**Background**

A builder of 2U servers needs a 1+1 redundant power supply: two exchangeable AC-DC modules in one housing, either able to run the server alone. Technicians replace a dead module from the aisle while the server works. It is a mid-priced product: buyers compare prices, but a failure costs them more.

**Goals**

- 800 W in total: 12 V 66.5 A, 5 V and 3.3 V 25 A each (170 W together), -12 V 0.8 A, 5 V standby 3.5 A.
- Ride through 12 ms without mains at full load.
- At least 87% efficient at full load on 230 V.
- Swap without tools. Plugging in or pulling out takes at most 100 N. A module that is home withstands a 100 N pull, and one thumb frees it with at most 15 N. An inverted module must not go home.
- An audible alarm, with a silence button reached from the aisle.

**Constraints**

- Mains 90 to 264 V, through standard C13 cords rated 10 A.
- Server air up to 40 °C, blown out to the aisle at most 20 K warmer.
- Room: 83 mm high, 104 mm wide, 240 mm deep behind the rear panel. At most 35 mm may stand out into the aisle.
- The panel has holes for 6-32 screws, 47.9 mm either side of the unit's centre at heights of ±35.4 mm, and 46.9 mm either side at ±27.2 mm. The unit brings the threads. The panel's window is cut to suit.
- Inside, level with the unit's top and 225.5 mm behind the panel, the chassis uses 6-32 threads at ±29.7 mm or plain 4.5 mm holes at ±19.5 mm. Provide both.
- Mass at most 2.6 kg.
- Earthed, insulated to IEC 62368-1.
- 10,000 units a year. The maker is a sheet-metal and electronics shop that assembles by hand and can take on at most seven new press tools.

# The design

**Fitting two 40 mm fans into 83 mm**

Each module must carry 800 W alone. At the brief's 87% it loses 120 W. With a 15 K rise that needs 120 / (1.2 × 1005 × 15) = 6.6 l/s, or 14 CFM. Pressed through a packed box, that calls for a strong fan. A 40 x 28 mm server fan gives 26 CFM free, so I start from its 40 mm frame. Each module gets its own, so a worn fan leaves with its module.

Stacking the modules flat is the first idea. Three sheets of 0.91 mm leave (83 - 2.7) / 2 = 40.1 mm a bay, and 0.6 mm of play leaves 39.5 mm. The fan doesn't fit. Side by side on edge, width is easier, but not free. If the module's walls ran outside the fan, each module would grow by 1.5 mm and push the cage's sides out by as much. The panel's inner screw holes would then fall in the bends of the mounting ears. So I let the fan into both sides of the module. The module is 40 mm wide, 79.6 mm high and 180 mm long, in a cage 84 x 82 x 216 mm.

**A cage from one tool**

A U with a lid would need two large press tools. I make the cage from two identical L-shaped halves, one turned over, with three spot welds in each lap. Half-shears locate the seams before welding. The price is that the roof carries latch slots that only the floor uses. The ears are alike too, so the sheet parts need six tools: cage half, ear, rear bracket, module base, module cover and latch leaf.

All are galvanised steel from progressive dies, 0.91 mm for the cage and 0.76 mm for the modules, except the leaf. Sheet this thin holds no thread, so screw holes are drawn into collars: 1.8 mm of thread in the cage and 1.7 mm in the module. One M3 x 3 countersunk screw serves all screwed joints between the sheet parts. Its head must be flush, because the module has only 0.3 mm of play above and below and about as much at the sides.

**Finding the socket, and stopping there**

A separate blind-mate connector would cost a pair of housings per module. I let the main board's edge reach 10 mm past the module's rear as gold fingers, into a card-edge socket on a backplane. Nine positions carry 12 V on both faces: 66.5 / 18 = 3.7 A a contact, against a rating of 7 A.

A long lance in the roof and one in the floor part the two bays. The module's sides taper by 2 mm at 30° at the rear, to find the way past the lances' square ends. Two short lances then stop the module's steel edge, not its board. The fingers are 8 mm into the socket, with 1.2 mm left before its bottom.

The board lies 15 mm off the module's middle. Turned over, its edge meets a post on the backplane 7.5 mm before home, so the latch cannot reach its slots.

**Holding 100 N, releasing under a thumb**

A thumbscrew would hold well, but can be left loose. I choose a leaf spring riveted inside the module's lower wall, with two barbs that ramp over the cage's front lip and drop into slots. It is 420 stainless, 0.8 mm thick and 16 mm wide, hardened. From the rivets to the thumb cap is 63 mm, so it yields 63³ / (3 × 200,000 × 0.68) = 0.6 mm/N. With the module resting on the floor, the barbs clear after about 4 mm at the cap, so some 7 N. The inlet's flange stops the leaf at 5.4 mm.

The cord's plug sits just above the cap, so the latch lifts only once the cord is out. I like that order of work, but bulky plugs must be tried for fit.

The handle is a U of 7 mm rod across one edge of the fan's opening. Two long screws from behind the fan hold both. It is 31 mm sideways of the socket, so a 100 N pull also twists the module: 3.1 Nm, or about 40 N against the 73 mm guide.

**Power, heat and live parts**

Mains passes a filter, a bridge and a boost stage that charges a 470 µF capacitor to about 400 V. A half-bridge resonant stage then makes 12 V. ORing transistors at each output, still to be drawn, are to keep a shorted module from dragging down the other. The backplane joins both outputs and makes the smaller voltages once, with two 25 A step-down modules for 5 V and 3.3 V. A set in each module would be truly redundant, but would double the parts and need more fingers. The backplane is also to hold the alarm, which isn't in the model yet. Its silence switch sits behind the left ear.

Air enters through the cage's rear opening and vents, partly by way of the backplane's two windows, passes the module's grille, and leaves through the fan. Each fan runs from the shared 12 V, so a dead module's fan keeps turning and no hot air flows back through it.

Five power packages and a 100 °C thermostat sit on one extruded 6063 sink along the air stream. On 90 V they lose 16 + 9 + 3 + 3 + 3 = 34 W.

The board stands 3.2 mm off the steel. With leads cropped to 1.5 mm, a 0.5 mm flame-retardant polycarbonate film lies between them and the base. A second film covers the cover's inside over the tall live parts, as far as the transformer. The bulk capacitor's can stands 2.8 mm from the earthed wall.

With 0.3 mm of play, bare zinc on zinc would earth the cage only by chance. So each module has a bought contact spring of hardened, tinned beryllium copper. It is riveted under the cover's top, over the fan, and reaches through a slot to the cage's roof. There it runs between the latch slots, so it works in either bay. It is 5.5 mm wide and 0.3 mm thick, with 10 mm from rivet to crest: 3 × 128,000 × 0.0124 / 10³ = 4.8 N/mm. Free, it stands 1.4 mm above the cover. It presses with 0.8 × 4.8 = 4 N when the module rests on the floor, and with 7 N, at about 810 MPa, when the module is lifted by its full play.

**Order of assembly**

The packages are screwed to the sink in paste; the sink is then screwed to the board and the packages are soldered. The base takes its standoffs, film, earth lead, lamp, inlet, latch, fan and handle, then the board, and last the cover with its film and earth spring. For the cage, the switch goes on its ear and an ear on each half, and the halves are welded. The backplane is screwed to the rear bracket, which slides in from behind. The modules go in last.

**Check against the brief**

- Room: met. 82 mm high, 102 mm wide over the ears, 231 mm deep; the handle stands out 29 mm.
- Panel and chassis holes: met, with 6-32 threads in the ears at ±47.9 and ±46.9 mm, and both patterns at the rear: threads at ±29.7 mm and 4.5 mm holes at ±19.5 mm, 225.5 mm behind the panel.
- Mass: 2.3 kg on paper without the output harness; to be weighed with it. About half is sheet; a cage half is 177 × 216 × 0.91 mm, or 270 g before its holes.
- Press tools: met, six; the two films need only steel-rule dies.
- Tool-free swap and inverted module: met by the layout; latch and handle need only hands, and the post stops an inverted module 7.5 mm short.
- Thumb force: met on paper, about 7 N.
- Holding 100 N: the leaf's narrowest section sees about 450 MPa, fine for hardened steel, and the pull presses the barbs down. But they overlap the floor by only about 0.4 mm if the module is lifted by its full play, and the earth spring resists that with only 4 to 7 N. To be tested.
- Plugging force: to be tested with the earth spring fitted; it depends on the 50 contacts. At a friction of 0.3 on roof and floor, the spring's drag adds about 2 × 0.3 × 4 = 2.4 N.
- Output: the 12 V contacts and step-down modules are rated for it; full load is to be tested. The 5 V standby has its own 3.5 A transformer and four contacts, at 0.9 A each. The -12 V has no source so far; a converter for 0.8 A must be added to the backplane.
- Ride-through: ½ × 470 µF × (400² - 300²) = 16.4 J, or 19 ms at 850 W. Ripple and a capacitor at -20% may leave 13 ms. To be tested.
- Efficiency: I expect 89%. To be tested.
- Air rise: to be tested. The sink has about 0.021 m² of surface, so 34 W at 50 K over the air needs 32 W/m²K. In 40 °C air that makes 90 °C, without the air's own warming on its way to the sink. That leaves little margin before the thermostat trips on 90 V. The warming must be worked out, and the sink enlarged if it takes up the last 10 K.
- Mains current: missed at the very bottom. With 18 W of extra loss on 90 V, the input is 917 / 90 = 10.2 A. Full load needs about 92 V to stay within 10 A. Before release the loss at 90 V must fall by 17 W, or the buyer must accept 900 - 117 = 783 W there. Even a bridge without loss would save only 16 W, so the boost stage has to be worked over with it. If the module only just makes 87% on 230 V, the loss is 120 + 18 = 138 W, and these become 38 W and 762 W.
- Alarm and button: the button is met, standing 1.6 mm out of the ear with 1 mm of travel; the alarm must first be chosen and placed, then its circuit and sound are to be tested.
- Insulation and earth: to be tested, with the bond from each inlet's earth pin through the module's spring to the cage.
- Price: not costed.

The backplane and its converters remain single points of failure, and a fan cannot be changed without its module. The model still lacks the ORing transistors, the alarm, the -12 V converter and any change that cuts the loss at 90 V.

design.py (build123d, millimetres) builds the pieces and their assembly, and ends with product, the parts list, where each made piece names the folder of its shop programs. Its other words: bodies: what moves as one, the first standing still; joins: how the copies of a body hold; joints: a tree, each at 0 in the pose drawn; after: joints that move first; holds_by: the pair that keeps a setting, or hand, or load; stops: copies that meet at the end of a range; cables: drawn only; order: each copy with the way it comes from, and how far; show: about six seconds of the product at work; stands: false if it is held, hung or bolted down; mounted: what a wall, door or bench holds; comes_out: pulls right out; part_of: the larger machine; limbs: a latch, tab or flap that bends as part of its piece; yearly: how many are made in a year; spec: the ratings, loads, sizes and flows of such a product; tools: tool points with their payload. Part 1 of 2:

FILE: design.py
"""800 W 1+1 redundant power supply: two hot-swap modules in a spot-welded steel cage."""
from math import cos, pi, radians, sin, tan

from build123d import *


# Sheet
T, CASE_T, BEND_R, LANCE_R = 0.91, 0.76, 0.8, 0.2
RELIEF = 1.5
M3, M3_HEAD, M3_CLEAR, COLLAR_H = 3, 4.5, 3.4, 0.9

# Cage
W, H, L = 84, 82, 216
MID = H / 2
BAY_X = (W / 2 - T / 2) / 2
LAP_Y, LAP_H = (20, 198), 11
SEAM_Z, PEG_Y, WELD_Y, PEG_D, PEG_H, WELD_D = 6, (25.5, 109.5, 193), (33.5, 103.5, 187), 3, 0.5, 5
VENT_L, VENT_W, VENT_PITCH, VENT_Y, ROOF_VENT_X = 12.7, 3, 4.5, (190.3, 204.8), 20.6
GUIDE_Y, GUIDE_L, GUIDE_H = 64.5, 73, 10.3
STOP_X, STOP_W, STOP_H = 22.5, 9.5, 3.5
CATCH_X, CATCH_W, CATCH_Y = 4.4, 2.2, (11, 20.3)
WINDOW_X, WINDOW_Y, WINDOW = 14.4, 14.5, (6.3, 7)
ROOF_HOLE_X, ROOF_HOLE_Y, ROOF_HOLE_D = 28.5, 5.3, 4
REAR_SCREW_Y = 212.2

# Ears, with the reset switch behind the left one
EAR_W, EAR_L, EAR_H = 9, 15, 80
EAR_HOLES = [(x, side * z) for x, z in ((5.9, 35.4), (4.9, 27.2)) for side in (-1, 1)]
EAR_TAP = 3.5  # 6-32 UNC, as server cases take it
EAR_SCREW_Y, EAR_SCREW_Z = 7.4, 30.5
NOTCH_W = 5.6
SWITCH, SWITCH_Y, SWITCH_Z, SWITCH_PITCH, SWITCH_HOLE_Y = (6.4, 10.2, 20), 2.8, 2.5, 9.5, 10.4
BUTTON_X, BUTTON_TRAVEL = T + SWITCH[0] / 2, 1
SWITCH_TAGS = (-8.5, -1, 8.5)
CLIP_Y, CLIP_Z = 112.5, 39.5

# Rear bracket
TAB_X, TAB_END, TAB_LIP, TAB_HOLE_Y, TAB_TAP_X, TAB_HOLE_X, TAB_HOLE_D = 12, 231, 7, 225.5, 29.7, 19.5, 4.5
LUG_W, LUG_L, RIM, RIM_W = 10, 7, 4.5, 70
REAR_WINDOW, CLINCH = (72, 56), 0.09
POST_L, POST_D, POSTS = 18, 4.2, [(x, MID + z) for x in (-27.5, 14.5) for z in (-33, 33)]  # a pair beside each socket

# Module, about its own middle plane; heights are the cage's
MOD_W, MOD_L, PLAY = 40, 180, 0.3
SIDE, LOW, HIGH = MOD_W / 2, T + PLAY, H - T - PLAY
WALL_TOP = LOW + 2 * CASE_T
FAN, FAN_L, FAN_PITCH, FAN_Z, FAN_HOLE = 40, 28, 32, 56, 3.5
FAN_SCREW, FAN_HEAD, FAN_CLEAR = 4, 5.4, 4.3
FAN_BAY = (FAN_L + 1.5, FAN + 0.6)
FAN_PLAY = 0.4  # lets the fan slide in; the lower handle screw then draws the stay up to it
GUARD, HUB_R = 19.6, 10.7
INLET_X, INLET_Z, INLET_FLANGE, INLET_CUT = 2.9, 18.3, (30.4, 22.6, 3), (27.4, 19.8)
INLET_PINS, INLET_BARB_X = ((7, 2), (-7, 2), (0, -2)), 11.5  # live, neutral, earth
SILL = INLET_Z - INLET_FLANGE[1] / 2
LAMP_X, LAMP_Z, LAMP_HOLE = -15.5, 10.5, 4.2
FACE_FLANGE = (4.2, 35.8)
HANDLE_D, HANDLE_OUT, HANDLE_R, HANDLE_TAP = 7, 29, 7, 9
CASE_SCREW_X, TOP_SCREWS, BOTTOM_SCREWS, FACE_SCREW_Y = 12, (5.5, 130, 172), (28, 130, 172), 5.5
SIDE_SCREWS, STAY_X, STAY_Z = (9, 30.5), 11, (26, 43.5)
GRILLE_X, GRILLE_HOLE, GRILLE_PITCH, GRILLE_EDGE = 1.8, (4.6, 4.8), (5.8, 6), -13.4
LEAD_IN, LEAD_ANGLE, LIP_H = 2, 30, 10  # both sides taper at the rear, to find the way past the cage's guides
LEAD_Y, CORNER = MOD_L - CASE_T / 2 - LEAD_IN / tan(radians(LEAD_ANGLE)), (2.5, 5.5, 3)
EARTH = (24, 22)
SPRING_T, SPRING_W, SPRING_SLOT, SPRING_RIVET_Y = 0.3, 5.5, (9.8, 23), 26.4  # earths the cage, between the roof's latch slots

# Latch
LEAF_T, LEAF_W, LEAF_STEP, LEAF_RISE, LEAF_R, TONGUE_W = 0.8, 16, -9.6, 4.4, 1.2, 9
LEAF_ROOT, LEAF_END, RIVET_X, RIVET_Y = 42, 51, 3.5, 46
BARB_Y, BARB_TIP, RAMP_TOP, LATCH_LIFT = (CATCH_Y[0] + 0.7, CATCH_Y[1] - 0.5), 0, 1.5, 4.5
PIP_AT, PRELOAD = (0, 1.8, WALL_TOP), 0.3
CAP_Y, CAP_Z, CAP_W = (-23, -11.3), (5.1, 9.7), 16

# Main board: u runs along the module, v up it
PCB, STANDOFF_L = 1.6, 4
BOARD_X = -SIDE + STANDOFF_L
BOARD_U, BOARD_V, BOARD_HOLE, BULK_HOLE, LEAD_HOLE = (32, 178.5), (4.5, 77.5), 3.2, 2, 1.6
CORNER_SCREWS, MIDDLE_SCREW = [(u, v) for u in (36.5, 171.5) for v in (8.7, 73.3)], (95, 46.5)
BOARD_SCREWS = CORNER_SCREWS + [MIDDLE_SCREW]
EDGE_U, EDGE_W, EDGE_PITCH = 190, 65, 2.54
EDGE_NETS = ["+5VSB"] * 2 + ["GND"] * 9 + ["+12V"] * 9 + ["PS_ON", "GOOD", "WELL"] + [None] * 2
MAINS_PADS, FAN_PLUG, LAMP_PLUG = ((35, 17), (35, 26)), (35.5, 65.3), (35.5, 57.3)
SINK_U, SINK_V, SINK_H, SINK_W, SPINE, FOOT = (46, 126.5), 61, 31, 15.5, 3.5, 7
UNDERCUT = (3, 4)  # keeps the sink's foot over 4 mm from the live pads
FOOT_Y = UNDERCUT[0] + FOOT / 2
FIN, FINS, EAVES, RIB, SINK_SCREWS, DEVICE_H, DEVICE_TAP = 1, 8, 6, 9, (66, 112), 18, 6
DEVICES = {"Bridge": 57, "Boost MOSFET": 74.5, "Boost diode": 86, "Thermostat": 97.5, "High MOSFET": 109, "Low MOSFET": 120.5}
DEVICE_T, PIN_V = 3.2, -2.5
LEGS, DIODE_LEGS = ((-2.54, PIN_V), (0, PIN_V - 4), (2.54, PIN_V)), ((-2.54, PIN_V), (2.54, PIN_V))
BRIDGE_LEGS = [(x, PIN_V) for x in (7.62, 2.54, -2.54, -7.62)]
PARTS = {"Filter choke": [(58.7, 22), (71.7, 22)], "Boost choke": [(67.8, 43)], "Bulk capacitor": [(97, 23)],
         "Transformer": [(141.5, 43)], "Standby transformer": [(134.5, 14.5)]}
BULK, BULK_PITCH, CHOKE_PITCH, CROP = (35, 30), 10, 16, 1.5  # all leads are cropped to this under the board
CARD_U, CARD_V, CARD, CARD_TAB, CARD_TAB_V = 161, 43, (34, 33), 10, 8.5
CONTROL_U, CONTROL_V, CONTROL = 112.2, 49.6, (23, 32)
HEADER_PITCH, HEADER_ROWS, HEADER_RISE = 2.54, (1.27, 3.81), (4.04, 6.58)  # right-angle pin header: from the card's face, and above the board
HEADER_NETS = [("HVG", "HB"), None, ("PFC_GATE", "VSENSE"), ("RTN", "LINE"), ("PGND", "PGND"), ("LVG", "CS"), ("VCC", "VCC"), ("FB", "PGND")]
STRAP_U, STRAPS = 155, {31: 7, 43: 10, 55: 7}  # the transformer's flat leads: place and width
BOARD_SLOTS = [(CARD_U + PCB / 2, CARD_V + side * CARD_TAB_V, CARD_TAB) for side in (1, -1)] + [(STRAP_U, v, w - PCB) for v, w in STRAPS.items()]
SLOT_W, LINER_T, COVER_LINER_U = PCB + 0.2, 0.5, (34, 145)

# Backplane, in the cage's x and z
PLANE_T = 2.4
PLANE_Y = L + T - POST_L - PLANE_T
PLANE, PLANE_WINDOWS = (81, 76), [(-10, MID, 21, 53), (33, 37, 24, 34)]  # the second is open to the edge
SOCKET, SOCKET_X = (9, 72, 14.5), [x + BOARD_X + PCB / 2 for x in (-BAY_X, BAY_X)]
KEYS, KEY_L, KEY_D = [(-x, 11.5) for x in SOCKET_X], 14, 2  # posts that stop an inverted module short of its latch
RESET_PLUG = (-1.8, 73)
CONVERTER, CONVERTERS, CONVERTER_SINK_H = (14, 14, 5), [(26.8, MID + z) for z in (-30.4, 30.4)], 8

UP, DOWN = (Align.CENTER, Align.CENTER, Align.MIN), (Align.CENTER, Align.CENTER, Align.MAX)


def at_y(y):
    """A plane with x and z as its axes; it faces the front."""
    return Plane.XZ.offset(-y)


def seat(point, outward):
    """The place of a fastener or form, with its z pointing outward."""
    return Plane(origin=point, z_dir=outward).location


def block(xs, ys, zs, mode=Mode.ADD):
    """A box between three pairs of limits."""
    with Locations(tuple(sum(pair) / 2 for pair in (xs, ys, zs))):
        Box(*(abs(b - a) for a, b in (xs, ys, zs)), mode=mode)


def folded(plane, points, t, length, r=BEND_R):
    """Sheet of thickness t, folded along a middle line and extruded from the plane."""
    points = [Vector(p) for p in points]
    normals = [Vector(0, 0, 1).cross(b - a).normalized() for a, b in zip(points, points[1:])]
    shifts = [normals[0], *((a + b) / (1 + a.dot(b)) for a, b in zip(normals, normals[1:])), normals[-1]]
    sides = {side: [p + shift * side * t / 2 for p, shift in zip(points, shifts)] for side in (-1, 1)}
    with BuildPart() as sheet:
        with BuildSketch(plane) as section:
            Polygon(*sides[-1], *sides[1][::-1], align=None)
            for side, corners in sides.items():
                for corner, a, b in zip(corners[1:], normals, normals[1:]):
                    fillet(section.vertices().sort_by_distance(corner)[0], r if a.cross(b).Z * side > 0 else r + t)
        extrude(amount=length, dir=plane.z_dir)
    return sheet.part


def collars(places, t, d=M3):
    """Extruded and tapped holes."""
    with Locations(*places):
        Cylinder((d + t) / 2, COLLAR_H, align=UP)
        Cylinder(d / 2, 2 * (t + COLLAR_H), mode=Mode.SUBTRACT)


def countersinks(places, t, head=M3_HEAD, hole=M3_CLEAR):
    with Locations(*places):
        Cone(hole / 2, head / 2, (head - hole) / 2, align=DOWN, mode=Mode.SUBTRACT)
        Cylinder(hole / 2, t, align=DOWN, mode=Mode.SUBTRACT)


def holes(places, t, d):
    with Locations(*places):
        Cylinder(d / 2, t, align=DOWN, mode=Mode.SUBTRACT)


def rear_corners():
    """Cuts the module's four rear corners back behind its lead-in."""
    for side in (-1, 1):
        for zs in ((LOW, LOW + CORNER[2]), (HIGH - CORNER[2], HIGH)):
            block((side * (SIDE - CORNER[0]), side * SIDE), (MOD_L - CORNER[1], MOD_L), zs, Mode.SUBTRACT)


# Where screws and forms sit, on the outer face of their sheet
TURN_OVER = Pos(0, 0, H) * Rot(0, 180, 0)
EAR_SEATS = [seat((W / 2 - T, EAR_SCREW_Y, MID + side * EAR_SCREW_Z), (-1, 0, 0)) for side in (-1, 1)]
REAR_SEATS = [seat((W / 2, REAR_SCREW_Y, MID), (1, 0, 0)), seat((0, REAR_SCREW_Y, H), (0, 0, 1))]
PEG_SEATS = [seat((W / 2, y, SEAM_Z), (1, 0, 0)) for y in PEG_Y]
SWITCH_SEATS = [seat((W / 2, SWITCH_HOLE_Y, MID - SWITCH_Z + side * SWITCH_PITCH / 2), (-1, 0, 0)) for side in (-1, 1)]
EAR_TAPS = [seat((W / 2 + x, T, MID + z), (0, 1, 0)) for x, z in EAR_HOLES]
TAB_TAPS = [seat((side * TAB_TAP_X, TAB_HOLE_Y, H - T), (0, 0, -1)) for side in (-1, 1)]
POST_SEATS = [seat((x, L + T, z), (0, 1, 0)) for x, z in POSTS]
CASE_SEATS = ([seat((CASE_SCREW_X, y, HIGH), (0, 0, 1)) for y in TOP_SCREWS]
              + [seat((CASE_SCREW_X, y, LOW), (0, 0, -1)) for y in BOTTOM_SCREWS]
              + [seat((SIDE, FACE_SCREW_Y, z), (1, 0, 0)) for z in SIDE_SCREWS])
FAN_SEATS, HANDLE_SEATS = ([seat((x, 0, FAN_Z + side * FAN_PITCH / 2), (0, -1, 0)) for side in (-1, 1)]
                           for x in (-FAN_PITCH / 2, FAN_PITCH / 2))
RIVET_SEATS = [seat((side * RIVET_X, RIVET_Y, LOW + CASE_T), (0, 0, -1)) for side in (-1, 1)]
SPRING_SEAT = seat((0, SPRING_RIVET_Y, HIGH), (0, 0, 1))
STANDOFF_SEATS = [seat((-SIDE, y, z), (-1, 0, 0)) for y, z in BOARD_SCREWS + [EARTH]]


def behind(places, depth):
    """The same places, so much further in and facing inward."""
    return [place * Pos(0, 0, -depth) * Rot(180, 0, 0) for place in places]


EAR_COLLARS, LUG_COLLARS = behind(EAR_SEATS, 2 * T), behind(REAR_SEATS + [TURN_OVER * s for s in REAR_SEATS], 2 * T)
CASE_COLLARS = behind(CASE_SEATS, 2 * CASE_T)
HANDLE_HEADS = behind(HANDLE_SEATS[:1], 2 * CASE_T + FAN_L + FAN_PLAY) + behind(HANDLE_SEATS[1:], CASE_T + FAN_L)
ON_BOARD = Plane(origin=(BOARD_X, 0, 0), x_dir=(0, 1, 0), z_dir=(1, 0, 0)).location
ON_PLANE = at_y(PLANE_Y + PLANE_T).location


def make_cage_half():
    """Roof, right wall and the lap over the other half, which is the same piece turned over."""
    roof = H - T / 2
    with BuildPart() as half:
        add(folded(at_y(L), [(-W / 2, roof), (W / 2 - T / 2, roof), (W / 2 - T / 2, T)], T, L))
        seam = (LAP_Y[0] - RELIEF, LAP_Y[1] + RELIEF)
        block((-W / 2, -W / 2 + RELIEF), seam, (H - T, H), Mode.SUBTRACT)
        block((W / 2 - T, W / 2), seam, (T, T + BEND_R), Mode.SUBTRACT)
        add(folded(at_y(LAP_Y[1]), [(-W / 2 + 3, roof), (-W / 2 - T / 2, roof), (-W / 2 - T / 2, H - LAP_H)], T, LAP_Y[1] - LAP_Y[0]))
        with BuildSketch(Plane.YZ.offset(W / 2)):  # wall vents
            with Locations([(VENT_Y[0], MID + i * VENT_PITCH) for i in range(-6, 7)],
                           [(VENT_Y[1], MID + i * VENT_PITCH) for i in range(-8, 9) if abs(i) > 1]):
                SlotOverall(VENT_L, VENT_W)
        extrude(amount=-T, mode=Mode.SUBTRACT)
        with BuildSketch(Plane.XY.offset(H)):
            for side in (-1, 1):
                with Locations((side * ROOF_VENT_X, VENT_Y[1])), GridLocations(VENT_PITCH, 0, 6, 1):
                    SlotOverall(VENT_L, VENT_W, rotation=90)
                with Locations((side * BAY_X, sum(CATCH_Y) / 2)), GridLocations(2 * CATCH_X, 0, 2, 1):
                    Rectangle(CATCH_W, CATCH_Y[1] - CATCH_Y[0])
                with Locations((side * BAY_X + WINDOW_X, WINDOW_Y)):
                    Rectangle(*WINDOW)
                with Locations((side * ROOF_HOLE_X, ROOF_HOLE_Y)):
                    Circle(ROOF_HOLE_D / 2)
                with Locations((side * STOP_X, MOD_L + (T + STOP_H) / 2 - T / 2)):
                    Rectangle(STOP_W, STOP_H + T)
            with Locations(((T - GUIDE_H) / 2, GUIDE_Y)):
                Rectangle(GUIDE_H + T, GUIDE_L)
        extrude(amount=-T, mode=Mode.SUBTRACT)
        add(folded(at_y(GUIDE_Y + GUIDE_L / 2), [(2, roof), (0, roof), (0, roof - GUIDE_H)], T, GUIDE_L, LANCE_R))  # guide between the bays
        for side in (-1, 1):  # end stops
            add(folded(Plane.YZ.offset(side * STOP_X - STOP_W / 2),
                       [(MOD_L - 2, roof), (MOD_L + T / 2, roof), (MOD_L + T / 2, roof - STOP_H)], T, STOP_W, LANCE_R))
        countersinks(EAR_SEATS + REAR_SEATS, T)
        with Locations(*PEG_SEATS):  # half-shears that locate the seam
            Cylinder(PEG_D / 2, PEG_H, align=UP)
        holes(behind(PEG_SEATS, T), PEG_H, PEG_D)
        holes([TURN_OVER * s * Pos(0, 0, T) for s in PEG_SEATS], T, PEG_D + 0.3)
        with BuildSketch(Plane.YZ.offset(-W / 2 - T)), Locations([(y, H - SEAM_Z) for y in WELD_Y]):  # dents of the spot welds
            Circle(WELD_D / 2)
        extrude(amount=0.1, taper=75, mode=Mode.SUBTRACT)
    return half.part


def make_ear():
    with BuildPart() as ear:
        add(folded(Plane.XY.offset(MID - EAR_H / 2), [(W / 2 + EAR_W, T / 2), (W / 2 + T / 2, T / 2), (W / 2 + T / 2, EAR_L)], T, EAR_H))
        fillet(ear.edges().filter_by(Axis.Y).group_by(Axis.X)[-1] + ear.edges().filter_by(Axis.X).group_by(Axis.Y)[-1], 1)
        with BuildSketch(at_y(0)):  # notch for the reset button
            with Locations((W / 2 + BUTTON_X, MID)):
                SlotCenterPoint((-NOTCH_W / 2, 0), (0, 0), NOTCH_W)
        extrude(amount=-SWITCH_Y, mode=Mode.SUBTRACT)
        collars(EAR_TAPS, T, EAR_TAP)
        collars(EAR_COLLARS, T)
        countersinks(SWITCH_SEATS, T)
    return ear.part


def make_rear_bracket():
    """Closes the cage, carries the backplane and ends in the two mounting tabs."""
    plate, inner, lug_end, tangent = L + T / 2, W / 2 - 1.5 * T, L - LUG_L, 2 * T + BEND_R
    with BuildPart() as bracket:
        block((tangent - W / 2, W / 2 - tangent), (L, L + T), (tangent, H - tangent - 1))
        for side in (-1, 1):
            x0, x1 = sorted((side * (TAB_X + T + BEND_R + 1), side * (W / 2 - T)))
            add(folded(Plane.YZ.offset(x0), [(plate, H - 6), (plate, H - T / 2), (TAB_END, H - T / 2)], T, x1 - x0))
            lip = side * (TAB_X + T / 2)
            add(folded(at_y(TAB_END), [(side * (TAB_X + 4), H - T / 2), (lip, H - T / 2), (lip, H - TAB_LIP)], T, TAB_END - L - 4))
            add(folded(Plane.XY.offset(4), [(side * (inner - 3), plate), (side * inner, plate), (side * inner, L - RIM)], T, RIM_W))
            block((side * (inner - T / 2), side * (inner + T / 2)), (lug_end, L - RIM), (MID - LUG_W / 2, MID + LUG_W / 2))
        add(folded(Plane.YZ.offset(-RIM_W / 2), [(plate, 5), (plate, 1.5 * T), (L - RIM, 1.5 * T)], T, RIM_W))  # the rims bear the modules' mating force
        block((-LUG_W / 2, LUG_W / 2), (lug_end, L - RIM), (T, 2 * T))
        add(folded(Plane.YZ.offset(-LUG_W / 2), [(plate, H - 6), (plate, H - 1.5 * T), (lug_end, H - 1.5 * T)], T, LUG_W))
        with BuildSketch(at_y(L + T)):  # way for the air and the harness
            with Locations((0, MID)):
                RectangleRounded(*REAR_WINDOW, 3)
        extrude(amount=T, mode=Mode.SUBTRACT)
        collars(LUG_COLLARS, T)
        collars(TAB_TAPS, T, EAR_TAP)
        holes([seat((side * TAB_HOLE_X, TAB_HOLE_Y, H), (0, 0, 1)) for side in (-1, 1)], T, TAB_HOLE_D)
        holes(POST_SEATS, T, POST_D)
    return bracket.part

def make_base():
    """The module's left side, with its two walls and its face."""
    t = CASE_T
    floor, edge, tangent = -SIDE + t / 2, SIDE - t - BEND_R, t + BEND_R
    bottom, top = LOW + 1.5 * t, HIGH - 1.5 * t
    fan_low, fan_high = FAN_Z - FAN_BAY[1] / 2, FAN_Z + FAN_BAY[1] / 2
    foot, neck = FACE_FLANGE[0], edge - t - 0.3
    with BuildPart() as base:
        add(folded(at_y(MOD_L), [(edge, bottom), (floor, bottom), (floor, top), (edge, top)], t, MOD_L - 3))
        block((-SIDE, SIDE), (0, FAN_BAY[0]), (fan_low, H), Mode.SUBTRACT)  # the fan is as wide as the module
        block((edge - 2, SIDE), (0, 10), (0, foot), Mode.SUBTRACT)
        add(folded(Plane.XY.offset(foot), [(floor, 5), (floor, t / 2), (-SIDE + 4, t / 2)], t, fan_low - foot))
        block((-SIDE, -SIDE + tangent), (0, 3), (LAMP_Z - 3.5, LAMP_Z + 3.5), Mode.SUBTRACT)
        with BuildSketch(at_y(0)):
            with BuildLine():
                Polyline((-SIDE + 3, LOW + t + 0.2), (neck, LOW + t + 0.2), (neck, FACE_FLANGE[1]),
                         (neck + 0.3, FACE_FLANGE[1]), (neck + 0.3, FACE_FLANGE[1] + 1.2), (GUARD, FACE_FLANGE[1] + 1.2),
                         (GUARD, fan_high - 0.3), (edge, fan_high - 0.3), (edge, top - 1.6), (-GUARD, top - 1.6), (-GUARD, fan_low + 1),
                         (-SIDE + tangent, fan_low + 1), (-SIDE + tangent, foot), (-SIDE + 3, foot), close=True)
            make_face()
            with Locations((0, FAN_Z)), PolarLocations(0, 4):
                add(guard_window(), mode=Mode.SUBTRACT)
            with Locations((INLET_X, INLET_Z)):
                Rectangle(*INLET_CUT, mode=Mode.SUBTRACT)
            Rectangle(LEAF_W + 1, 2 * SILL, mode=Mode.SUBTRACT)
        extrude(amount=-t)
        add(folded(Plane.XY.offset(foot), [(neck - 0.3, t / 2), (SIDE - 1.5 * t, t / 2), (SIDE - 1.5 * t, 9)], t, FACE_FLANGE[1] - foot))
        back, shoulder = t + FAN_L + FAN_PLAY, FACE_FLANGE[1] + 1.2  # a stay behind the fan shares the handle's load with the face
        add(folded(Plane.XY.offset(STAY_Z[0]), [(SIDE - 1.5 * t, 8), (SIDE - 1.5 * t, back + t / 2), (STAY_X, back + t / 2)], t, FACE_FLANGE[1] - STAY_Z[0]))
        block((STAY_X, edge - t), (back, back + t), (FACE_FLANGE[1], shoulder))
        block((STAY_X + 1, SIDE - 1), (back, back + t), (shoulder, STAY_Z[1]))
        add(folded(Plane.YZ.offset(-13), [(t / 2, top - 3), (t / 2, top), (9, top)], t, 13 + edge))
        block((-LEAF_W / 2, LEAF_W / 2), (0, 3), (LOW + t, WALL_TOP))  # props the leaf when its cap is pressed down
        block((-6, 6), (CATCH_Y[0] - 1, CATCH_Y[1] + 1), (LOW, WALL_TOP), Mode.SUBTRACT)  # for the barbs
        rear_corners()
        for z in (LOW + CORNER[2], HIGH - CORNER[2] - LIP_H):  # lead-in lips, level with the cage's guides
            block((-SIDE, -SIDE + t), (MOD_L - CORNER[1], MOD_L), (z - RELIEF, z + LIP_H + RELIEF), Mode.SUBTRACT)
            add(folded(Plane.XY.offset(z), [(floor, LEAD_Y - 3), (floor, LEAD_Y), (floor + LEAD_IN, MOD_L - t / 2)], t, LIP_H))
        collars(CASE_COLLARS, t)
        countersinks(FAN_SEATS, t, FAN_HEAD, FAN_CLEAR)
        countersinks(RIVET_SEATS, t)
        holes(HANDLE_SEATS + HANDLE_HEADS[:1], t, M3_CLEAR)
        holes([LAMP_AT], t, LAMP_HOLE)
        holes(STANDOFF_SEATS, t, POST_D)
    return base.part


def guard_window():
    """One of the four openings between the fan guard's swept spokes."""
    tip, heel = (Vector(HUB_R, 0).rotate(Axis.Z, angle) for angle in (16, 72))
    with BuildSketch() as window:
        with BuildLine():
            Polyline((-11, 13.9), (-11, GUARD + 0.1), (12, GUARD + 0.1), (12, 13))
            RadiusArc((12, 13), tip, 30)
            RadiusArc(tip, heel, -HUB_R)
            RadiusArc(heel, (-11, 13.9), -32)
        make_face()
    return window.sketch


def make_cover():
    """The module's right side; it wraps over the base's walls and ends in the rear grille."""
    t = CASE_T
    side, end, inside = SIDE - t / 2, MOD_L - t / 2, (LOW + CORNER[2], HIGH - CORNER[2])
    with BuildPart() as cover:
        add(folded(at_y(MOD_L), [(-SIDE + t, LOW + t / 2), (side, LOW + t / 2), (side, HIGH - t / 2), (-SIDE + t, HIGH - t / 2)], t, MOD_L))
        block((SIDE - t, SIDE), (0, FAN_BAY[0]), (FAN_Z - FAN_BAY[1] / 2, FAN_Z + FAN_BAY[1] / 2), Mode.SUBTRACT)
        block((-SIDE, 6), (CATCH_Y[0] - 1, CATCH_Y[1] + 1), (LOW, LOW + t), Mode.SUBTRACT)  # passes the barbs
        rear_corners()
        block((SIDE - t, SIDE), (MOD_L - CORNER[1], MOD_L), inside, Mode.SUBTRACT)
        add(folded(Plane.XY.offset(inside[0]), [(side, LEAD_Y - 3), (side, LEAD_Y), (side - LEAD_IN, end), (GRILLE_EDGE, end)], t, inside[1] - inside[0]))
        with BuildSketch(at_y(MOD_L)):
            with Locations((GRILLE_X, MID)), GridLocations(*GRILLE_PITCH, 5, 12):
                RectangleRounded(*GRILLE_HOLE, 0.6)
        extrude(amount=t, mode=Mode.SUBTRACT)
        block((-SPRING_W / 2 - 0.3, SPRING_W / 2 + 0.3), SPRING_SLOT, (HIGH - t, HIGH), Mode.SUBTRACT)  # passes the earth spring
        countersinks(CASE_SEATS + [SPRING_SEAT], t)
    return cover.part


def make_latch_leaf():
    """Leaf spring with two ramped barbs that drop into the cage's floor."""
    t, z = LEAF_T, WALL_TOP + LEAF_T / 2
    with BuildPart() as leaf:
        add(folded(Plane.YZ.offset(-LEAF_W / 2), [(LEAF_END, z), (LEAF_STEP, z), (LEAF_STEP, z + LEAF_RISE), (CAP_Y[0], z + LEAF_RISE)], t, LEAF_W, LEAF_R))
        for side in (-1, 1):
            block((side * TONGUE_W / 2, side * LEAF_W), (CAP_Y[0], CAP_Y[1] - 2), (0, H), Mode.SUBTRACT)
            block((side * (CATCH_X - t / 2 - LEAF_R), side * LEAF_W), (BARB_Y[0] - 1.2, BARB_Y[1] + 1.2), (0, H), Mode.SUBTRACT)
            add(folded(at_y(BARB_Y[1]), [(side * 2, z), (side * CATCH_X, z), (side * CATCH_X, BARB_TIP)], t, BARB_Y[1] - BARB_Y[0], LEAF_R))
        with BuildSketch(Plane.YZ):  # ramps
            Polygon((BARB_Y[0] + 1.7, BARB_TIP), (BARB_Y[1], BARB_TIP), (BARB_Y[1], RAMP_TOP), align=None)
        extrude(amount=LEAF_W, both=True, mode=Mode.SUBTRACT)
        with Locations(PIP_AT):  # a half-shear, drawn into the base's wall by as much as it preloads the leaf
            Cylinder(PEG_D / 2, PRELOAD, align=DOWN)
        holes([Pos(PIP_AT) * Pos(0, 0, t)], PRELOAD, PEG_D)
        holes([s * Pos(0, 0, -CASE_T) for s in RIVET_SEATS], t, M3 + 0.1)
        holes([Pos(0, sum(CAP_Y) / 2, z + LEAF_RISE + t / 2)], t, 3)  # keys the cap
    return leaf.part


def make_thumb_cap(bare=False):
    """Moulded over the leaf's tongue."""
    parting = WALL_TOP + LEAF_RISE
    with BuildPart() as cap:
        with BuildSketch(Plane.XY.offset(parting)) as plan:
            with Locations((0, sum(CAP_Y) / 2)):
                RectangleRounded(CAP_W, CAP_Y[1] - CAP_Y[0], 1)
        extrude(amount=CAP_Z[1] - parting, taper=2)
        extrude(plan.sketch, amount=CAP_Z[0] - parting, taper=2)
        fillet(cap.edges().group_by(Axis.Z)[-1], 0.4)
        with BuildSketch(Plane.YZ):  # slope for the finger
            Polygon((CAP_Y[0], parting - 0.9), (CAP_Y[0], CAP_Z[0]), (CAP_Y[0] + 4, CAP_Z[0]), align=None)
        extrude(amount=CAP_W, both=True, mode=Mode.SUBTRACT)
        if not bare:
            add(make_latch_leaf(), mode=Mode.SUBTRACT)
    return cap.part


def make_handle():
    with BuildPart() as handle:
        with BuildLine(Plane.YZ):
            reach = HANDLE_D / 2 - HANDLE_OUT
            FilletPolyline((0, -FAN_PITCH / 2), (reach, -FAN_PITCH / 2), (reach, FAN_PITCH / 2), (0, FAN_PITCH / 2), radius=HANDLE_R)
        with BuildSketch(Plane.XZ), Locations((0, -FAN_PITCH / 2)):
            Circle(HANDLE_D / 2)
        sweep()
        holes([seat((0, 0, side * FAN_PITCH / 2), (0, 1, 0)) for side in (-1, 1)], HANDLE_TAP, M3)
    return handle.part


def sink_section():
    """Spine, screw foot, a rib for the devices' screws, and fins, of which three also reach over the devices."""
    with BuildSketch() as section:
        corner = (Align.MIN, Align.MIN)
        Rectangle(SPINE, SINK_H, align=corner)
        Rectangle(UNDERCUT[0] + FOOT, FOOT, align=corner)
        Rectangle(*UNDERCUT, align=corner, mode=Mode.SUBTRACT)
        fins = [(0, SINK_H - FIN - i * (SINK_H - FOOT) / (FINS - 1)) for i in range(FINS)]
        with Locations(fins):
            Rectangle(SINK_W, FIN, align=corner)
        with Locations(fins[:3]):
            Rectangle(EAVES, FIN, align=(Align.MAX, Align.MIN))
        with Locations((0, DEVICE_H)):
            Rectangle(RIB, 4.8, align=(Align.MIN, Align.CENTER))
    return section.sketch


def make_heat_sink():
    with BuildPart() as sink:
        with BuildSketch(Plane.YZ.offset(SINK_U[0])):
            add(sink_section())
        extrude(amount=SINK_U[1] - SINK_U[0])
        holes([seat((u, FOOT_Y, 0), (0, 0, -1)) for u in SINK_SCREWS], FOOT, M3)
        holes([seat((u, 0, DEVICE_H), (0, -1, 0)) for u in DEVICES.values()], DEVICE_TAP, M3)
    return sink.part


def converter_sink_section():
    with BuildSketch() as section:
        standing = (Align.CENTER, Align.MIN)
        Rectangle(CONVERTER[0], 1.8, align=standing)
        with GridLocations((CONVERTER[0] - FIN) / 3, 0, 4, 1):
            Rectangle(FIN, CONVERTER_SINK_H, align=standing)
    return section.sketch


def make_converter_sink():
    with BuildPart() as sink:
        with BuildSketch(Plane.YZ):
            add(converter_sink_section())
        extrude(amount=CONVERTER[1] / 2, both=True)
    return sink.part


def film(start, end):
    """Insulating film as wide as the main board."""
    with BuildSketch() as sheet, Locations(((start + end) / 2, MID)):
        RectangleRounded(end - start, BOARD_V[1] - BOARD_V[0], 1)
    return sheet.sketch


def make_liner():
    with BuildPart() as liner:
        with BuildSketch():
            add(film(BOARD_U[0] - 0.5, LEAD_Y - 1))
            with Locations(CORNER_SCREWS):
                Rectangle(12, 10, mode=Mode.SUBTRACT)
            with Locations(MIDDLE_SCREW):
                Circle(POST_D / 2 + 0.5, mode=Mode.SUBTRACT)
        extrude(amount=LINER_T)
    return liner.part


def make_cover_liner():  # lies between the cover and the tall live parts
    with BuildPart() as liner:
        extrude(film(*COVER_LINER_U), amount=LINER_T)
    return liner.part


def make_main_board():
    with BuildPart() as board:
        with BuildSketch():
            with Locations((sum(BOARD_U) / 2, MID)):
                Rectangle(BOARD_U[1] - BOARD_U[0], BOARD_V[1] - BOARD_V[0])
            with Locations((EDGE_U, MID)):
                Rectangle(EDGE_U - BOARD_U[1], EDGE_W, align=(Align.MAX, Align.CENTER))
            fillet(vertices(), 1)
            with Locations(BOARD_SCREWS + [(u, SINK_V + FOOT_Y) for u in SINK_SCREWS]):
                Circle(BOARD_HOLE / 2, mode=Mode.SUBTRACT)
            for u, v, length in BOARD_SLOTS:
                with Locations((u, v)):
                    SlotCenterToCenter(length, SLOT_W, rotation=90, mode=Mode.SUBTRACT)
            with Locations(PARTS["Bulk capacitor"]), GridLocations(0, BULK_PITCH, 1, 2):
                Circle(BULK_HOLE / 2, mode=Mode.SUBTRACT)
            with Locations(PARTS["Boost choke"]), GridLocations(CHOKE_PITCH, 0, 2, 1):
                Circle(LEAD_HOLE / 2, mode=Mode.SUBTRACT)
            with Locations((DEVICES["Bridge"], SINK_V)), Locations(BRIDGE_LEGS):
                Circle(LEAD_HOLE / 2, mode=Mode.SUBTRACT)
        extrude(amount=PCB)
    return board.part


def make_capacitor_card():
    with BuildPart() as card:
        with BuildSketch():
            Rectangle(*CARD, align=(Align.CENTER, Align.MIN))
            with GridLocations(2 * CARD_TAB_V, 0, 2, 1):
                Rectangle(CARD_TAB, PCB + 1.4, align=(Align.CENTER, Align.MAX))
        extrude(amount=PCB)
    return card.part


def make_control_card():
    with BuildPart() as card:
        with BuildSketch():
            RectangleRounded(*CONTROL, 1, align=(Align.CENTER, Align.MIN))
        extrude(amount=PCB)
    return card.part


def make_backplane():
    with BuildPart() as board:
        with BuildSketch():
            with Locations((0, MID)):
                RectangleRounded(*PLANE, 1)
            for x, z, w, h in PLANE_WINDOWS:
                with Locations((x, z)):
                    RectangleRounded(w, h, 2, mode=Mode.SUBTRACT)
            with Locations(POSTS):
                Circle(BOARD_HOLE / 2, mode=Mode.SUBTRACT)
            with Locations(KEYS):
                Circle(KEY_D / 2, mode=Mode.SUBTRACT)
        extrude(amount=PLANE_T)
    return board.part


# Bought parts

def turned(*profile):
    """A round part from its (radius, z) outline."""
    with BuildPart() as part:
        with BuildSketch(Plane.XZ):
            Polygon(*profile, align=None)
        revolve(axis=Axis.Z)
    return part.part


def with_cross(screw, top, size):
    with BuildPart() as part:
        add(screw)
        with BuildSketch(Plane.XY.offset(top)):
            Rectangle(size, 0.6)
            Rectangle(0.6, size)
        extrude(amount=-size / 3, mode=Mode.SUBTRACT)
    return part.part


def make_flat_screw(d, length, head):
    return with_cross(turned((0, 0), (head / 2, 0), (d / 2, (d - head) / 2), (d / 2, -length), (0, -length)), 0, 0.55 * head)


def make_pan_screw(length):
    return with_cross(turned((0, 2.4), (1.6, 2.4), (2.8, 1.1), (2.8, 0), (M3 / 2, 0), (M3 / 2, -length), (0, -length)), 2.4, 2.8)


def make_button_screw(length):
    with BuildPart() as part:
        add(turned((0, 1.65), (1.4, 1.65), (2.6, 0.66), (2.85, 0.25), (2.85, 0), (M3 / 2, 0), (M3 / 2, -length), (0, -length)))
        with BuildSketch(Plane.XY.offset(1.65)):
            RegularPolygon(1, 6, major_radius=False)
        extrude(amount=-1, mode=Mode.SUBTRACT)
    return part.part


def make_rivet(sheet=LEAF_T):
    grip = CASE_T + sheet
    return turned((0, 0), (M3_HEAD / 2, 0), (M3 / 2, -0.75), (M3 / 2, -grip), (2.3, -grip), (1.8, -grip - 0.8), (0, -grip - 0.8))


def make_earth_spring():
    """Contact spring under the cover's top, drawn as the cage's roof presses it."""
    t, foot, crest = SPRING_T, HIGH - CASE_T - SPRING_T / 2, H - T - SPRING_T / 2
    with BuildPart() as spring:
        add(folded(Plane.YZ.offset(-SPRING_W / 2),
                   [(SPRING_RIVET_Y + 2.6, foot), (SPRING_SLOT[1] - 0.2, foot), (15, crest), (13.2, crest), (SPRING_SLOT[0] + 0.5, crest - 2.3)], t, SPRING_W))
        holes([SPRING_SEAT * Pos(0, 0, -CASE_T)], t, M3 + 0.1)
    return spring.part


def make_ring(outer, inner, height):
    return turned((inner / 2, 0), (outer / 2, 0), (outer / 2, height), (inner / 2, height))


def make_standoff(length, t):
    r = POST_D / 2
    return turned((M3 / 2, 0), (r + CLINCH / 2, 0), (r + CLINCH / 2, t), (r, t), (r, length), (M3 / 2, length))


def make_key_post():
    tail = KEY_D / 2 - 0.05
    return turned((0, KEY_L), (1.6, KEY_L), (1.6, 0), (tail, 0), (tail, -PLANE_T), (0, -PLANE_T))


def make_fan_frame():
    """Its outlet, with seven guide vanes, lies at z = 0."""
    with BuildPart() as frame:
        with BuildSketch():
            RectangleRounded(FAN, FAN, 2.5)
            Circle(FAN / 2 - 0.8, mode=Mode.SUBTRACT)
            with GridLocations(FAN_PITCH, FAN_PITCH, 2, 2):
                Circle(FAN_HOLE / 2, mode=Mode.SUBTRACT)
        extrude(amount=-FAN_L)
        with BuildSketch() as vane:
            with BuildLine():
                RadiusArc((HUB_R, 0), (17.6, 8.2), -13)
            trace(line_width=0.9)
        for angle in range(7):
            extrude(vane.sketch.rotate(Axis.Z, angle * 360 / 7), amount=-8)
        block((-12.5, -8.5), (-FAN / 2, -14), (-4, 0), Mode.SUBTRACT)  # way out for the leads
        Cylinder(HUB_R + 0.8, 8, align=DOWN)
        Cylinder(1.5, FAN_L - 5, align=DOWN)
    return frame.part


def make_fan_rotor():
    with BuildPart() as rotor:
        with BuildSketch(Plane.XY.offset(-9.5)):
            with PolarLocations(14.5, 5):
                Rectangle(8, 1.6)
        blades = [Solid.extrude_linear_with_rotation(face, (0, 0, 0), (0, 0, -16), 50) for face in rotor.pending_faces]
        with Locations((0, 0, -8.05)):
            Cylinder(HUB_R + 0.5, FAN_L - 9, align=DOWN)
            Cylinder(1.53, FAN_L - 13, align=DOWN, mode=Mode.SUBTRACT)
        add(blades)
    return rotor.part


def make_inlet():
    """IEC 60320 C14, snap-in; the panel's face is z = 0."""
    w, h = INLET_CUT[0] - 0.1, INLET_CUT[1] - 0.1
    with BuildPart() as inlet:
        with BuildSketch():
            RectangleRounded(*INLET_FLANGE[:2], 1.5)
        extrude(amount=INLET_FLANGE[2])
        fillet(inlet.edges().group_by(Axis.Z)[-1], 0.7)
        Box(w, h, 16, align=DOWN)
        with BuildSketch(Plane.YZ.offset(-INLET_BARB_X), Plane.YZ.offset(INLET_BARB_X)):  # a snap barb at each corner
            for side in (-1, 1):
                Polygon(*[(side * y, z) for y, z in ((h / 2, -CASE_T), (h / 2 + 0.5, -CASE_T), (h / 2, -5))][::side], align=None)
        extrude(amount=1.5, both=True)
        with BuildSketch(Plane.XY.offset(INLET_FLANGE[2])):
            Rectangle(24.25, 16.3)
            chamfer(vertices().group_by(Axis.Y)[0], 4.7)
            fillet(vertices().group_by(Axis.Y)[-1], 2.5)
        extrude(amount=-17, mode=Mode.SUBTRACT)
        with Locations([(x, y, -15) for x, y in INLET_PINS]):
            Box(2, 4, 2, mode=Mode.SUBTRACT)
    return inlet.part


def make_inlet_pin(length):
    """A pin, and its solder tag behind the inlet."""
    with BuildPart() as pin:
        block((-1, 1), (-2, 2), (-16, length - 14))
        chamfer(pin.edges().group_by(Axis.Z)[-1], 0.6)
        block((-0.4, 0.4), (-2, 2), (-23, -16))
    return pin.part


def make_lamp_holder():
    r = LAMP_HOLE / 2
    return turned((1.46, 1.2), (2.4, 1.2), (2.75, 0.7), (2.75, 0), (r, 0), (r, -CASE_T), (r + 0.3, -CASE_T), (r - 0.2, -2.4), (1.46, -2.4))


def make_lamp():
    with BuildPart() as lamp:
        Cylinder(1.5, 5.2, align=UP)
        fillet(lamp.edges().group_by(Axis.Z)[-1], 1.4)
        Cylinder(1.9, 1, align=UP)
        Box(3, 0.5, 4, align=DOWN)
    return lamp.part


def make_switch():
    """Drawn behind the right ear, like the ear itself, and turned over with it."""
    x, z = W / 2 + BUTTON_X, MID - SWITCH_Z
    with BuildPart() as switch:
        block((W / 2 + T, W / 2 + T + SWITCH[0]), (SWITCH_Y, SWITCH_Y + SWITCH[1]), (z - SWITCH[2] / 2, z + SWITCH[2] / 2))
        chamfer(switch.edges().filter_by(Axis.X), 0.4)
        with Locations([(x, SWITCH_Y + SWITCH[1] + 1.7, z + dz) for dz in SWITCH_TAGS]):
            Box(1.8, 3.4, 0.6)
        holes([s * Pos(0, 0, -T) for s in SWITCH_SEATS], SWITCH[0], 2.35)
        holes([seat((x, SWITCH_Y, MID), (0, -1, 0))], 2 + BUTTON_TRAVEL, 4.1)
    return switch.part


def make_button():
    with BuildPart() as button:
        Cylinder(2, 6.4, align=UP)
        fillet(button.edges().group_by(Axis.Z)[-1], 1.6)
    return button.part

def make_clip():
    """Adhesive clip: a pad, and an arm arched over the lead."""
    with BuildPart() as clip:
        Box(16, 21, 2, align=UP)
        with BuildSketch(Plane.YZ):
            with BuildLine():
                ThreePointArc((9.5, 4.5), (0, 6.4), (-9.5, 4.2))
            trace(line_width=1.3)
            with Locations((9.4, 3.2)):
                Rectangle(1.6, 3.6)
        extrude(amount=5, both=True)
    return clip.part


def make_socket():
    """Card-edge socket with a funnelled mouth."""
    with BuildPart() as socket:
        Box(*SOCKET, align=UP)
        with Locations((0, 0, SOCKET[2])):
            Box(PCB + 0.3, EDGE_W + 0.6, 9.2, align=DOWN, mode=Mode.SUBTRACT)
        chamfer(socket.faces().sort_by(Axis.Z)[-1].inner_wires()[0].edges(), 1.3)
    return socket.part

def make_header():
    """It stands on the main board, and its bent pins end at the card's face, y = 0."""
    columns, pin = len(HEADER_NETS), 0.32
    with BuildPart() as header:
        Box(columns * HEADER_PITCH, 2 * HEADER_PITCH, HEADER_PITCH, align=(Align.CENTER, Align.MAX, Align.MIN))
        for x in [(i - (columns - 1) / 2) * HEADER_PITCH for i, nets in enumerate(HEADER_NETS) if nets]:
            for y, z in zip(HEADER_ROWS, HEADER_RISE):
                block((x - pin, x + pin), (-y - pin, -y + pin), (0, z))
                block((x - pin, x + pin), (-y - pin, 0), (z - pin, z + pin))
    return header.part


def make_bulk_capacitor():
    with BuildPart() as can:
        Cylinder(BULK[0] / 2, BULK[1], align=UP)
        chamfer(can.edges().group_by(Axis.Z)[-1], 1)
        with GridLocations(0, BULK_PITCH, 1, 2):
            Box(1.5, 0.8, PCB + CROP, align=DOWN)
    return can.part


def make_device(width, height, pins, leg=0.8):
    """An isolated power package, upright, with its back at y = 0."""
    with BuildPart() as device:
        block((-width / 2, width / 2), (-DEVICE_T, 0), (DEVICE_H + 3.3 - height, DEVICE_H + 3.3))
        for x, y in pins:
            with Locations((x, y)):
                Cone(0.95, 0.5, 1, align=UP)  # solder
            block((x - leg / 2, x + leg / 2), (y - 0.25, y + 0.25), (0, 3))
            block((x - leg / 2, x + leg / 2), (y - 0.25, PIN_V + 0.25), (2.5, 3))
            block((x - leg / 2, x + leg / 2), (PIN_V - 0.25, PIN_V + 0.25), (2.5, DEVICE_H - 4))
        holes([seat((0, -DEVICE_T, DEVICE_H), (0, -1, 0))], DEVICE_T, 3.2)
    return device.part


def make_choke(outer, width, turn=0):
    """A wound toroid that stands on its header."""
    with BuildPart() as choke:
        with Locations(Pos(0, 0, outer / 2 + 1) * Rot(90, 0, 0)):
            Cylinder(outer / 2, width - 0.4)
            Cylinder(outer / 7, width, mode=Mode.SUBTRACT)
        fillet(choke.edges().filter_by(GeomType.CIRCLE), outer / 9)
        Box(0.7 * outer, width - 1, 2.5, align=UP)
    return choke.part.rotate(Axis.Z, turn)


def make_transformer(length, width, height):
    """Bobbin, winding and ferrite core."""
    with BuildPart() as transformer:
        Box(length, width, 3, align=UP)
        Box(0.6 * length, width, height, align=UP)
        with Locations((0, 0, 0.22 * height)):
            Cylinder(0.44 * width, 0.62 * height, align=UP)
    return transformer.part


def twisted(route, phase):
    """One wire of the twisted pair that runs along the left wall through (y, z, stand-off) points."""
    path = Spline(*[(-W / 2 - off, y, z) for y, z, off in route])
    steps = round(path.length / 3.6)
    points = []
    for i in range(1, steps):
        along, turn = path % (i / steps), phase + i * pi / 2
        out = Vector(1, 0, 0)
        up = along.cross(out).normalized()
        points.append(["cage", list(path @ (i / steps) + (out * cos(turn) + up * sin(turn)) * 0.8),
                       list(along + (up * cos(turn) - out * sin(turn)) * 0.35)])
    return points


BAYS = [Pos(-BAY_X, 0, 0), Pos(BAY_X, 0, 0)]
HALVES = [Location(), TURN_OVER]
TOP = ON_BOARD * Pos(0, 0, PCB)
FAN_AT, INLET_AT = Pos(0, 0, FAN_Z) * at_y(CASE_T).location, Pos(INLET_X, 0, INLET_Z) * at_y(0).location
LAMP_AT = Pos(LAMP_X, 0, LAMP_Z) * at_y(0).location
EARTH_AT = ON_BOARD * Pos(*EARTH)
CARD_AT = TOP * Plane(origin=(CARD_U, CARD_V, 0), x_dir=(0, 1, 0), z_dir=(1, 0, 0)).location
CONTROL_AT = TOP * Pos(CONTROL_U, CONTROL_V) * Rot(90, 0, 0)


def in_bays(part, *places):
    return [bay * place * part for bay in BAYS for place in places or [Location()]]


if __name__ == "__main__":
    flat_screw, pan_screw, package = make_flat_screw(M3, 3, M3_HEAD), make_pan_screw(5), make_device(10.2, 15.8, LEGS)
    on_top = {name: [TOP * Pos(*at) for at in places] for name, places in PARTS.items()}
    on_sink = {name: TOP * Pos(u, SINK_V) for name, u in DEVICES.items()}
    half, ear, socket, inlet_pin = make_cage_half(), make_ear(), make_socket(), make_inlet_pin(13)
    converter_sink, two_legged = make_converter_sink(), make_device(10.2, 15.8, DIODE_LEGS)
    switch_screw, post = make_flat_screw(2.6, 6, M3_HEAD), make_standoff(POST_L, T)
    assembly = Compound(children=[
        *[place * half for place in HALVES],  # Cage half
        *[place * ear for place in HALVES],  # Ear
        *[place * s * flat_screw for place in HALVES for s in EAR_SEATS],  # Ear screw
        Location() * make_rear_bracket(),  # Rear bracket-1
        *[place * s * flat_screw for place in HALVES for s in REAR_SEATS],  # Bracket screw
        *[s * post for s in behind(POST_SEATS, 0)],  # Post
        ON_PLANE * make_backplane(),  # Backplane-1
        *[ON_PLANE * Pos(x, z, PLANE_T) * make_pan_screw(6) for x, z in POSTS],  # Backplane screw
        *[ON_PLANE * Pos(x, MID, PLANE_T) * socket for x in SOCKET_X],  # Socket
        *[ON_PLANE * Pos(x, z, PLANE_T) * make_key_post() for x, z in KEYS],  # Key post
        *[ON_PLANE * Pos(x, z, PLANE_T) * Box(*CONVERTER, align=UP) for x, z in CONVERTERS],  # Converter
        *[ON_PLANE * Pos(x, z, PLANE_T + CONVERTER[2]) * converter_sink for x, z in CONVERTERS],  # Converter sink
        TURN_OVER * make_switch(),  # Reset switch-1
        seat((-W / 2 - BUTTON_X, SWITCH_Y + 2, MID), (0, -1, 0)) * make_button(),  # Reset button-1
        *[TURN_OVER * s * switch_screw for s in SWITCH_SEATS],  # Switch screw
        Plane((-W / 2, CLIP_Y, CLIP_Z), (0, -1, 0), (-1, 0, 0)).location * make_clip(),  # Lead clip-1
        *in_bays(make_base()),  # Base
        *in_bays(make_cover()),  # Cover
        *in_bays(make_cover_liner(), ON_BOARD * Pos(0, 0, SIDE - CASE_T - LINER_T - BOARD_X)),  # Cover liner
        *in_bays(make_earth_spring()),  # Earth spring
        *in_bays(make_rivet(SPRING_T), SPRING_SEAT),  # Spring rivet
        *in_bays(flat_screw, *CASE_SEATS),  # Case screw
        *in_bays(make_latch_leaf()),  # Latch leaf
        *in_bays(make_thumb_cap()),  # Thumb cap
        *in_bays(make_rivet(), *RIVET_SEATS),  # Rivet
        *in_bays(make_handle(), Pos(FAN_PITCH / 2, 0, FAN_Z)),  # Handle
        *in_bays(make_pan_screw(35), *HANDLE_HEADS),  # Handle screw
        *in_bays(make_fan_frame(), FAN_AT),  # Fan frame
        *in_bays(make_fan_rotor(), FAN_AT),  # Fan rotor
        *in_bays(make_flat_screw(FAN_SCREW, 10, FAN_HEAD), *FAN_SEATS),  # Fan screw
        *in_bays(make_inlet(), INLET_AT),  # Inlet
        *in_bays(inlet_pin, *[INLET_AT * Pos(*at) for at in INLET_PINS[:2]]),  # Mains pin
        *in_bays(make_inlet_pin(16), INLET_AT * Pos(*INLET_PINS[2])),  # Earth pin
        *in_bays(make_lamp_holder(), LAMP_AT),  # Lamp holder
        *in_bays(make_lamp(), LAMP_AT * Pos(0, 0, -3.4)),  # Lamp
        *in_bays(make_standoff(STANDOFF_L, CASE_T), *behind(STANDOFF_SEATS, 0)),  # Standoff
        *in_bays(make_ring(6, 3.2, 0.4), EARTH_AT),  # Toothed washer
        *in_bays(make_ring(6.5, 3.2, PCB - 0.4), EARTH_AT * Pos(0, 0, 0.4)),  # Earth terminal
        *in_bays(pan_screw, EARTH_AT * Pos(0, 0, PCB)),  # Earth screw
        *in_bays(make_liner(), ON_BOARD * Pos(0, 0, CASE_T - STANDOFF_L)),  # Liner
        *in_bays(make_main_board(), ON_BOARD),  # Main board
        *in_bays(pan_screw, *[TOP * Pos(*at) for at in BOARD_SCREWS]),  # Board screw
        *in_bays(make_capacitor_card(), CARD_AT),  # Capacitor card
        *in_bays(make_control_card(), CONTROL_AT),  # Control card
        *in_bays(make_header(), TOP * Pos(CONTROL_U, CONTROL_V - PCB)),  # Card header
        *in_bays(make_heat_sink(), TOP * Pos(0, SINK_V)),  # Heat sink
        *in_bays(make_button_screw(8), *[ON_BOARD * seat((u, SINK_V + FOOT_Y, 0), (0, 0, -1)) for u in SINK_SCREWS]),  # Sink screw
        *in_bays(make_device(22, 18.5, BRIDGE_LEGS, 1.15), on_sink["Bridge"]),  # Bridge
        *in_bays(package, on_sink["Boost MOSFET"]),  # Boost MOSFET
        *in_bays(two_legged, on_sink["Boost diode"]),  # Boost diode
        *in_bays(two_legged, on_sink["Thermostat"]),  # Thermostat
        *in_bays(package, on_sink["High MOSFET"]),  # High MOSFET
        *in_bays(package, on_sink["Low MOSFET"]),  # Low MOSFET
        *in_bays(make_pan_screw(8), *[at * seat((0, -DEVICE_T, DEVICE_H), (0, -1, 0)) for at in on_sink.values()]),  # Device screw
        *in_bays(make_choke(20, 12, 90), *on_top["Filter choke"]),  # Filter choke
        *in_bays(make_choke(31, 20), *on_top["Boost choke"]),  # Boost choke
        *in_bays(make_bulk_capacitor(), *on_top["Bulk capacitor"]),  # Bulk capacitor
        *in_bays(make_transformer(33, 33, 30), *on_top["Transformer"]),  # Transformer
        *in_bays(make_transformer(17, 16, 16), *on_top["Standby transformer"]),  # Standby transformer
    ])


def thread(place, depth, d=M3, pitch=0.5, start=0, male=False):
    """A thread that runs into the piece from a place."""
    ends = [list((place * Pos(0, 0, -z)).position) for z in (start, depth)]
    return {"male": male, "d": d, "pitch": pitch, "from": ends[0], "to": ends[1]}


def tapped(places, t, d=M3, pitch=0.5):
    return [thread(place, t, d, pitch, -COLLAR_H) for place in places]


def screw(name, d, length, head, pitch=0.5):
    return {"bought": name, "finish": "nickel", "material": "steel", "threads": [thread(Location(), length, d, pitch, (head - d) / 2, True)]}


def bought(name, finish, grams, **more):
    return {"bought": name, "finish": finish, "grams": grams, **more}


def steel(folder, threads=()):
    return {"folder": folder, "material": "galvanised steel DX51D", "finish": "zinc steel", "threads": list(threads)}


ENAMEL = "#b5652b paint"  # of the chokes' wire
FAN_NAME = "fan 40 x 28 12 V 10 W 26 CFM 600 Pa, ball bearings, thermistor speed control, locked-rotor signal"
INLET_NAME, SWITCH_NAME = "IEC 60320 C14 snap-in inlet 250 V 10 A", "subminiature microswitch 20 x 10 x 6.4, 5 V 0.1 A"
FLAT_SCREW = screw("small-head countersunk screw M3x3", M3, 3, M3_HEAD)  # every machine screw has a locking patch
CAGE_PIECES = {
    "Cage half": steel("cage_half"),
    "Ear": steel("ear", tapped(EAR_COLLARS, T) + tapped(EAR_TAPS, T, EAR_TAP, 0.794)),
    "Rear bracket": steel("rear_bracket", tapped(LUG_COLLARS, T) + tapped(TAB_TAPS, T, EAR_TAP, 0.794)),
    "Backplane": {"folder": "backplane", "material": "FR4", "finish": "green"},
    "Converter sink": {"folder": "converter_sink", "material": "aluminium 6063-T6", "finish": "aluminium"},
    "Converter": bought("step-down power module LGA 14 x 14, 12 V in, output set by a resistor, 25 A, 4 W loss", "black plastic", 3),
    "Ear screw": FLAT_SCREW,
    "Bracket screw": FLAT_SCREW,
    "Switch screw": screw("countersunk thread-forming screw 2.6x6", 2.6, 6, M3_HEAD, -0.9),
    "Post": bought("self-clinching thin-sheet standoff M3x18", "zinc steel", 1.2, material="steel", threads=[thread(Pos(0, 0, POST_L), POST_L)]),
    "Backplane screw": {"bought": "ISO7045 M3x6"},
    "Socket": bought("card-edge power socket 2 x 25, 2.54 pitch, 7 A a contact", "black plastic", 14),
    "Key post": bought("solder-in shouldered pin 3.2 x 14", "tin", 1, material="brass"),
    "Reset switch": bought(SWITCH_NAME, "black plastic", 2, material="PBT-GF30 V0"),
    "Reset button": bought(SWITCH_NAME, "#e8304a plastic", 0.1),
    "Lead clip": bought("self-adhesive nylon cable clip 21 x 16", "black plastic", 1, material="PA6")}
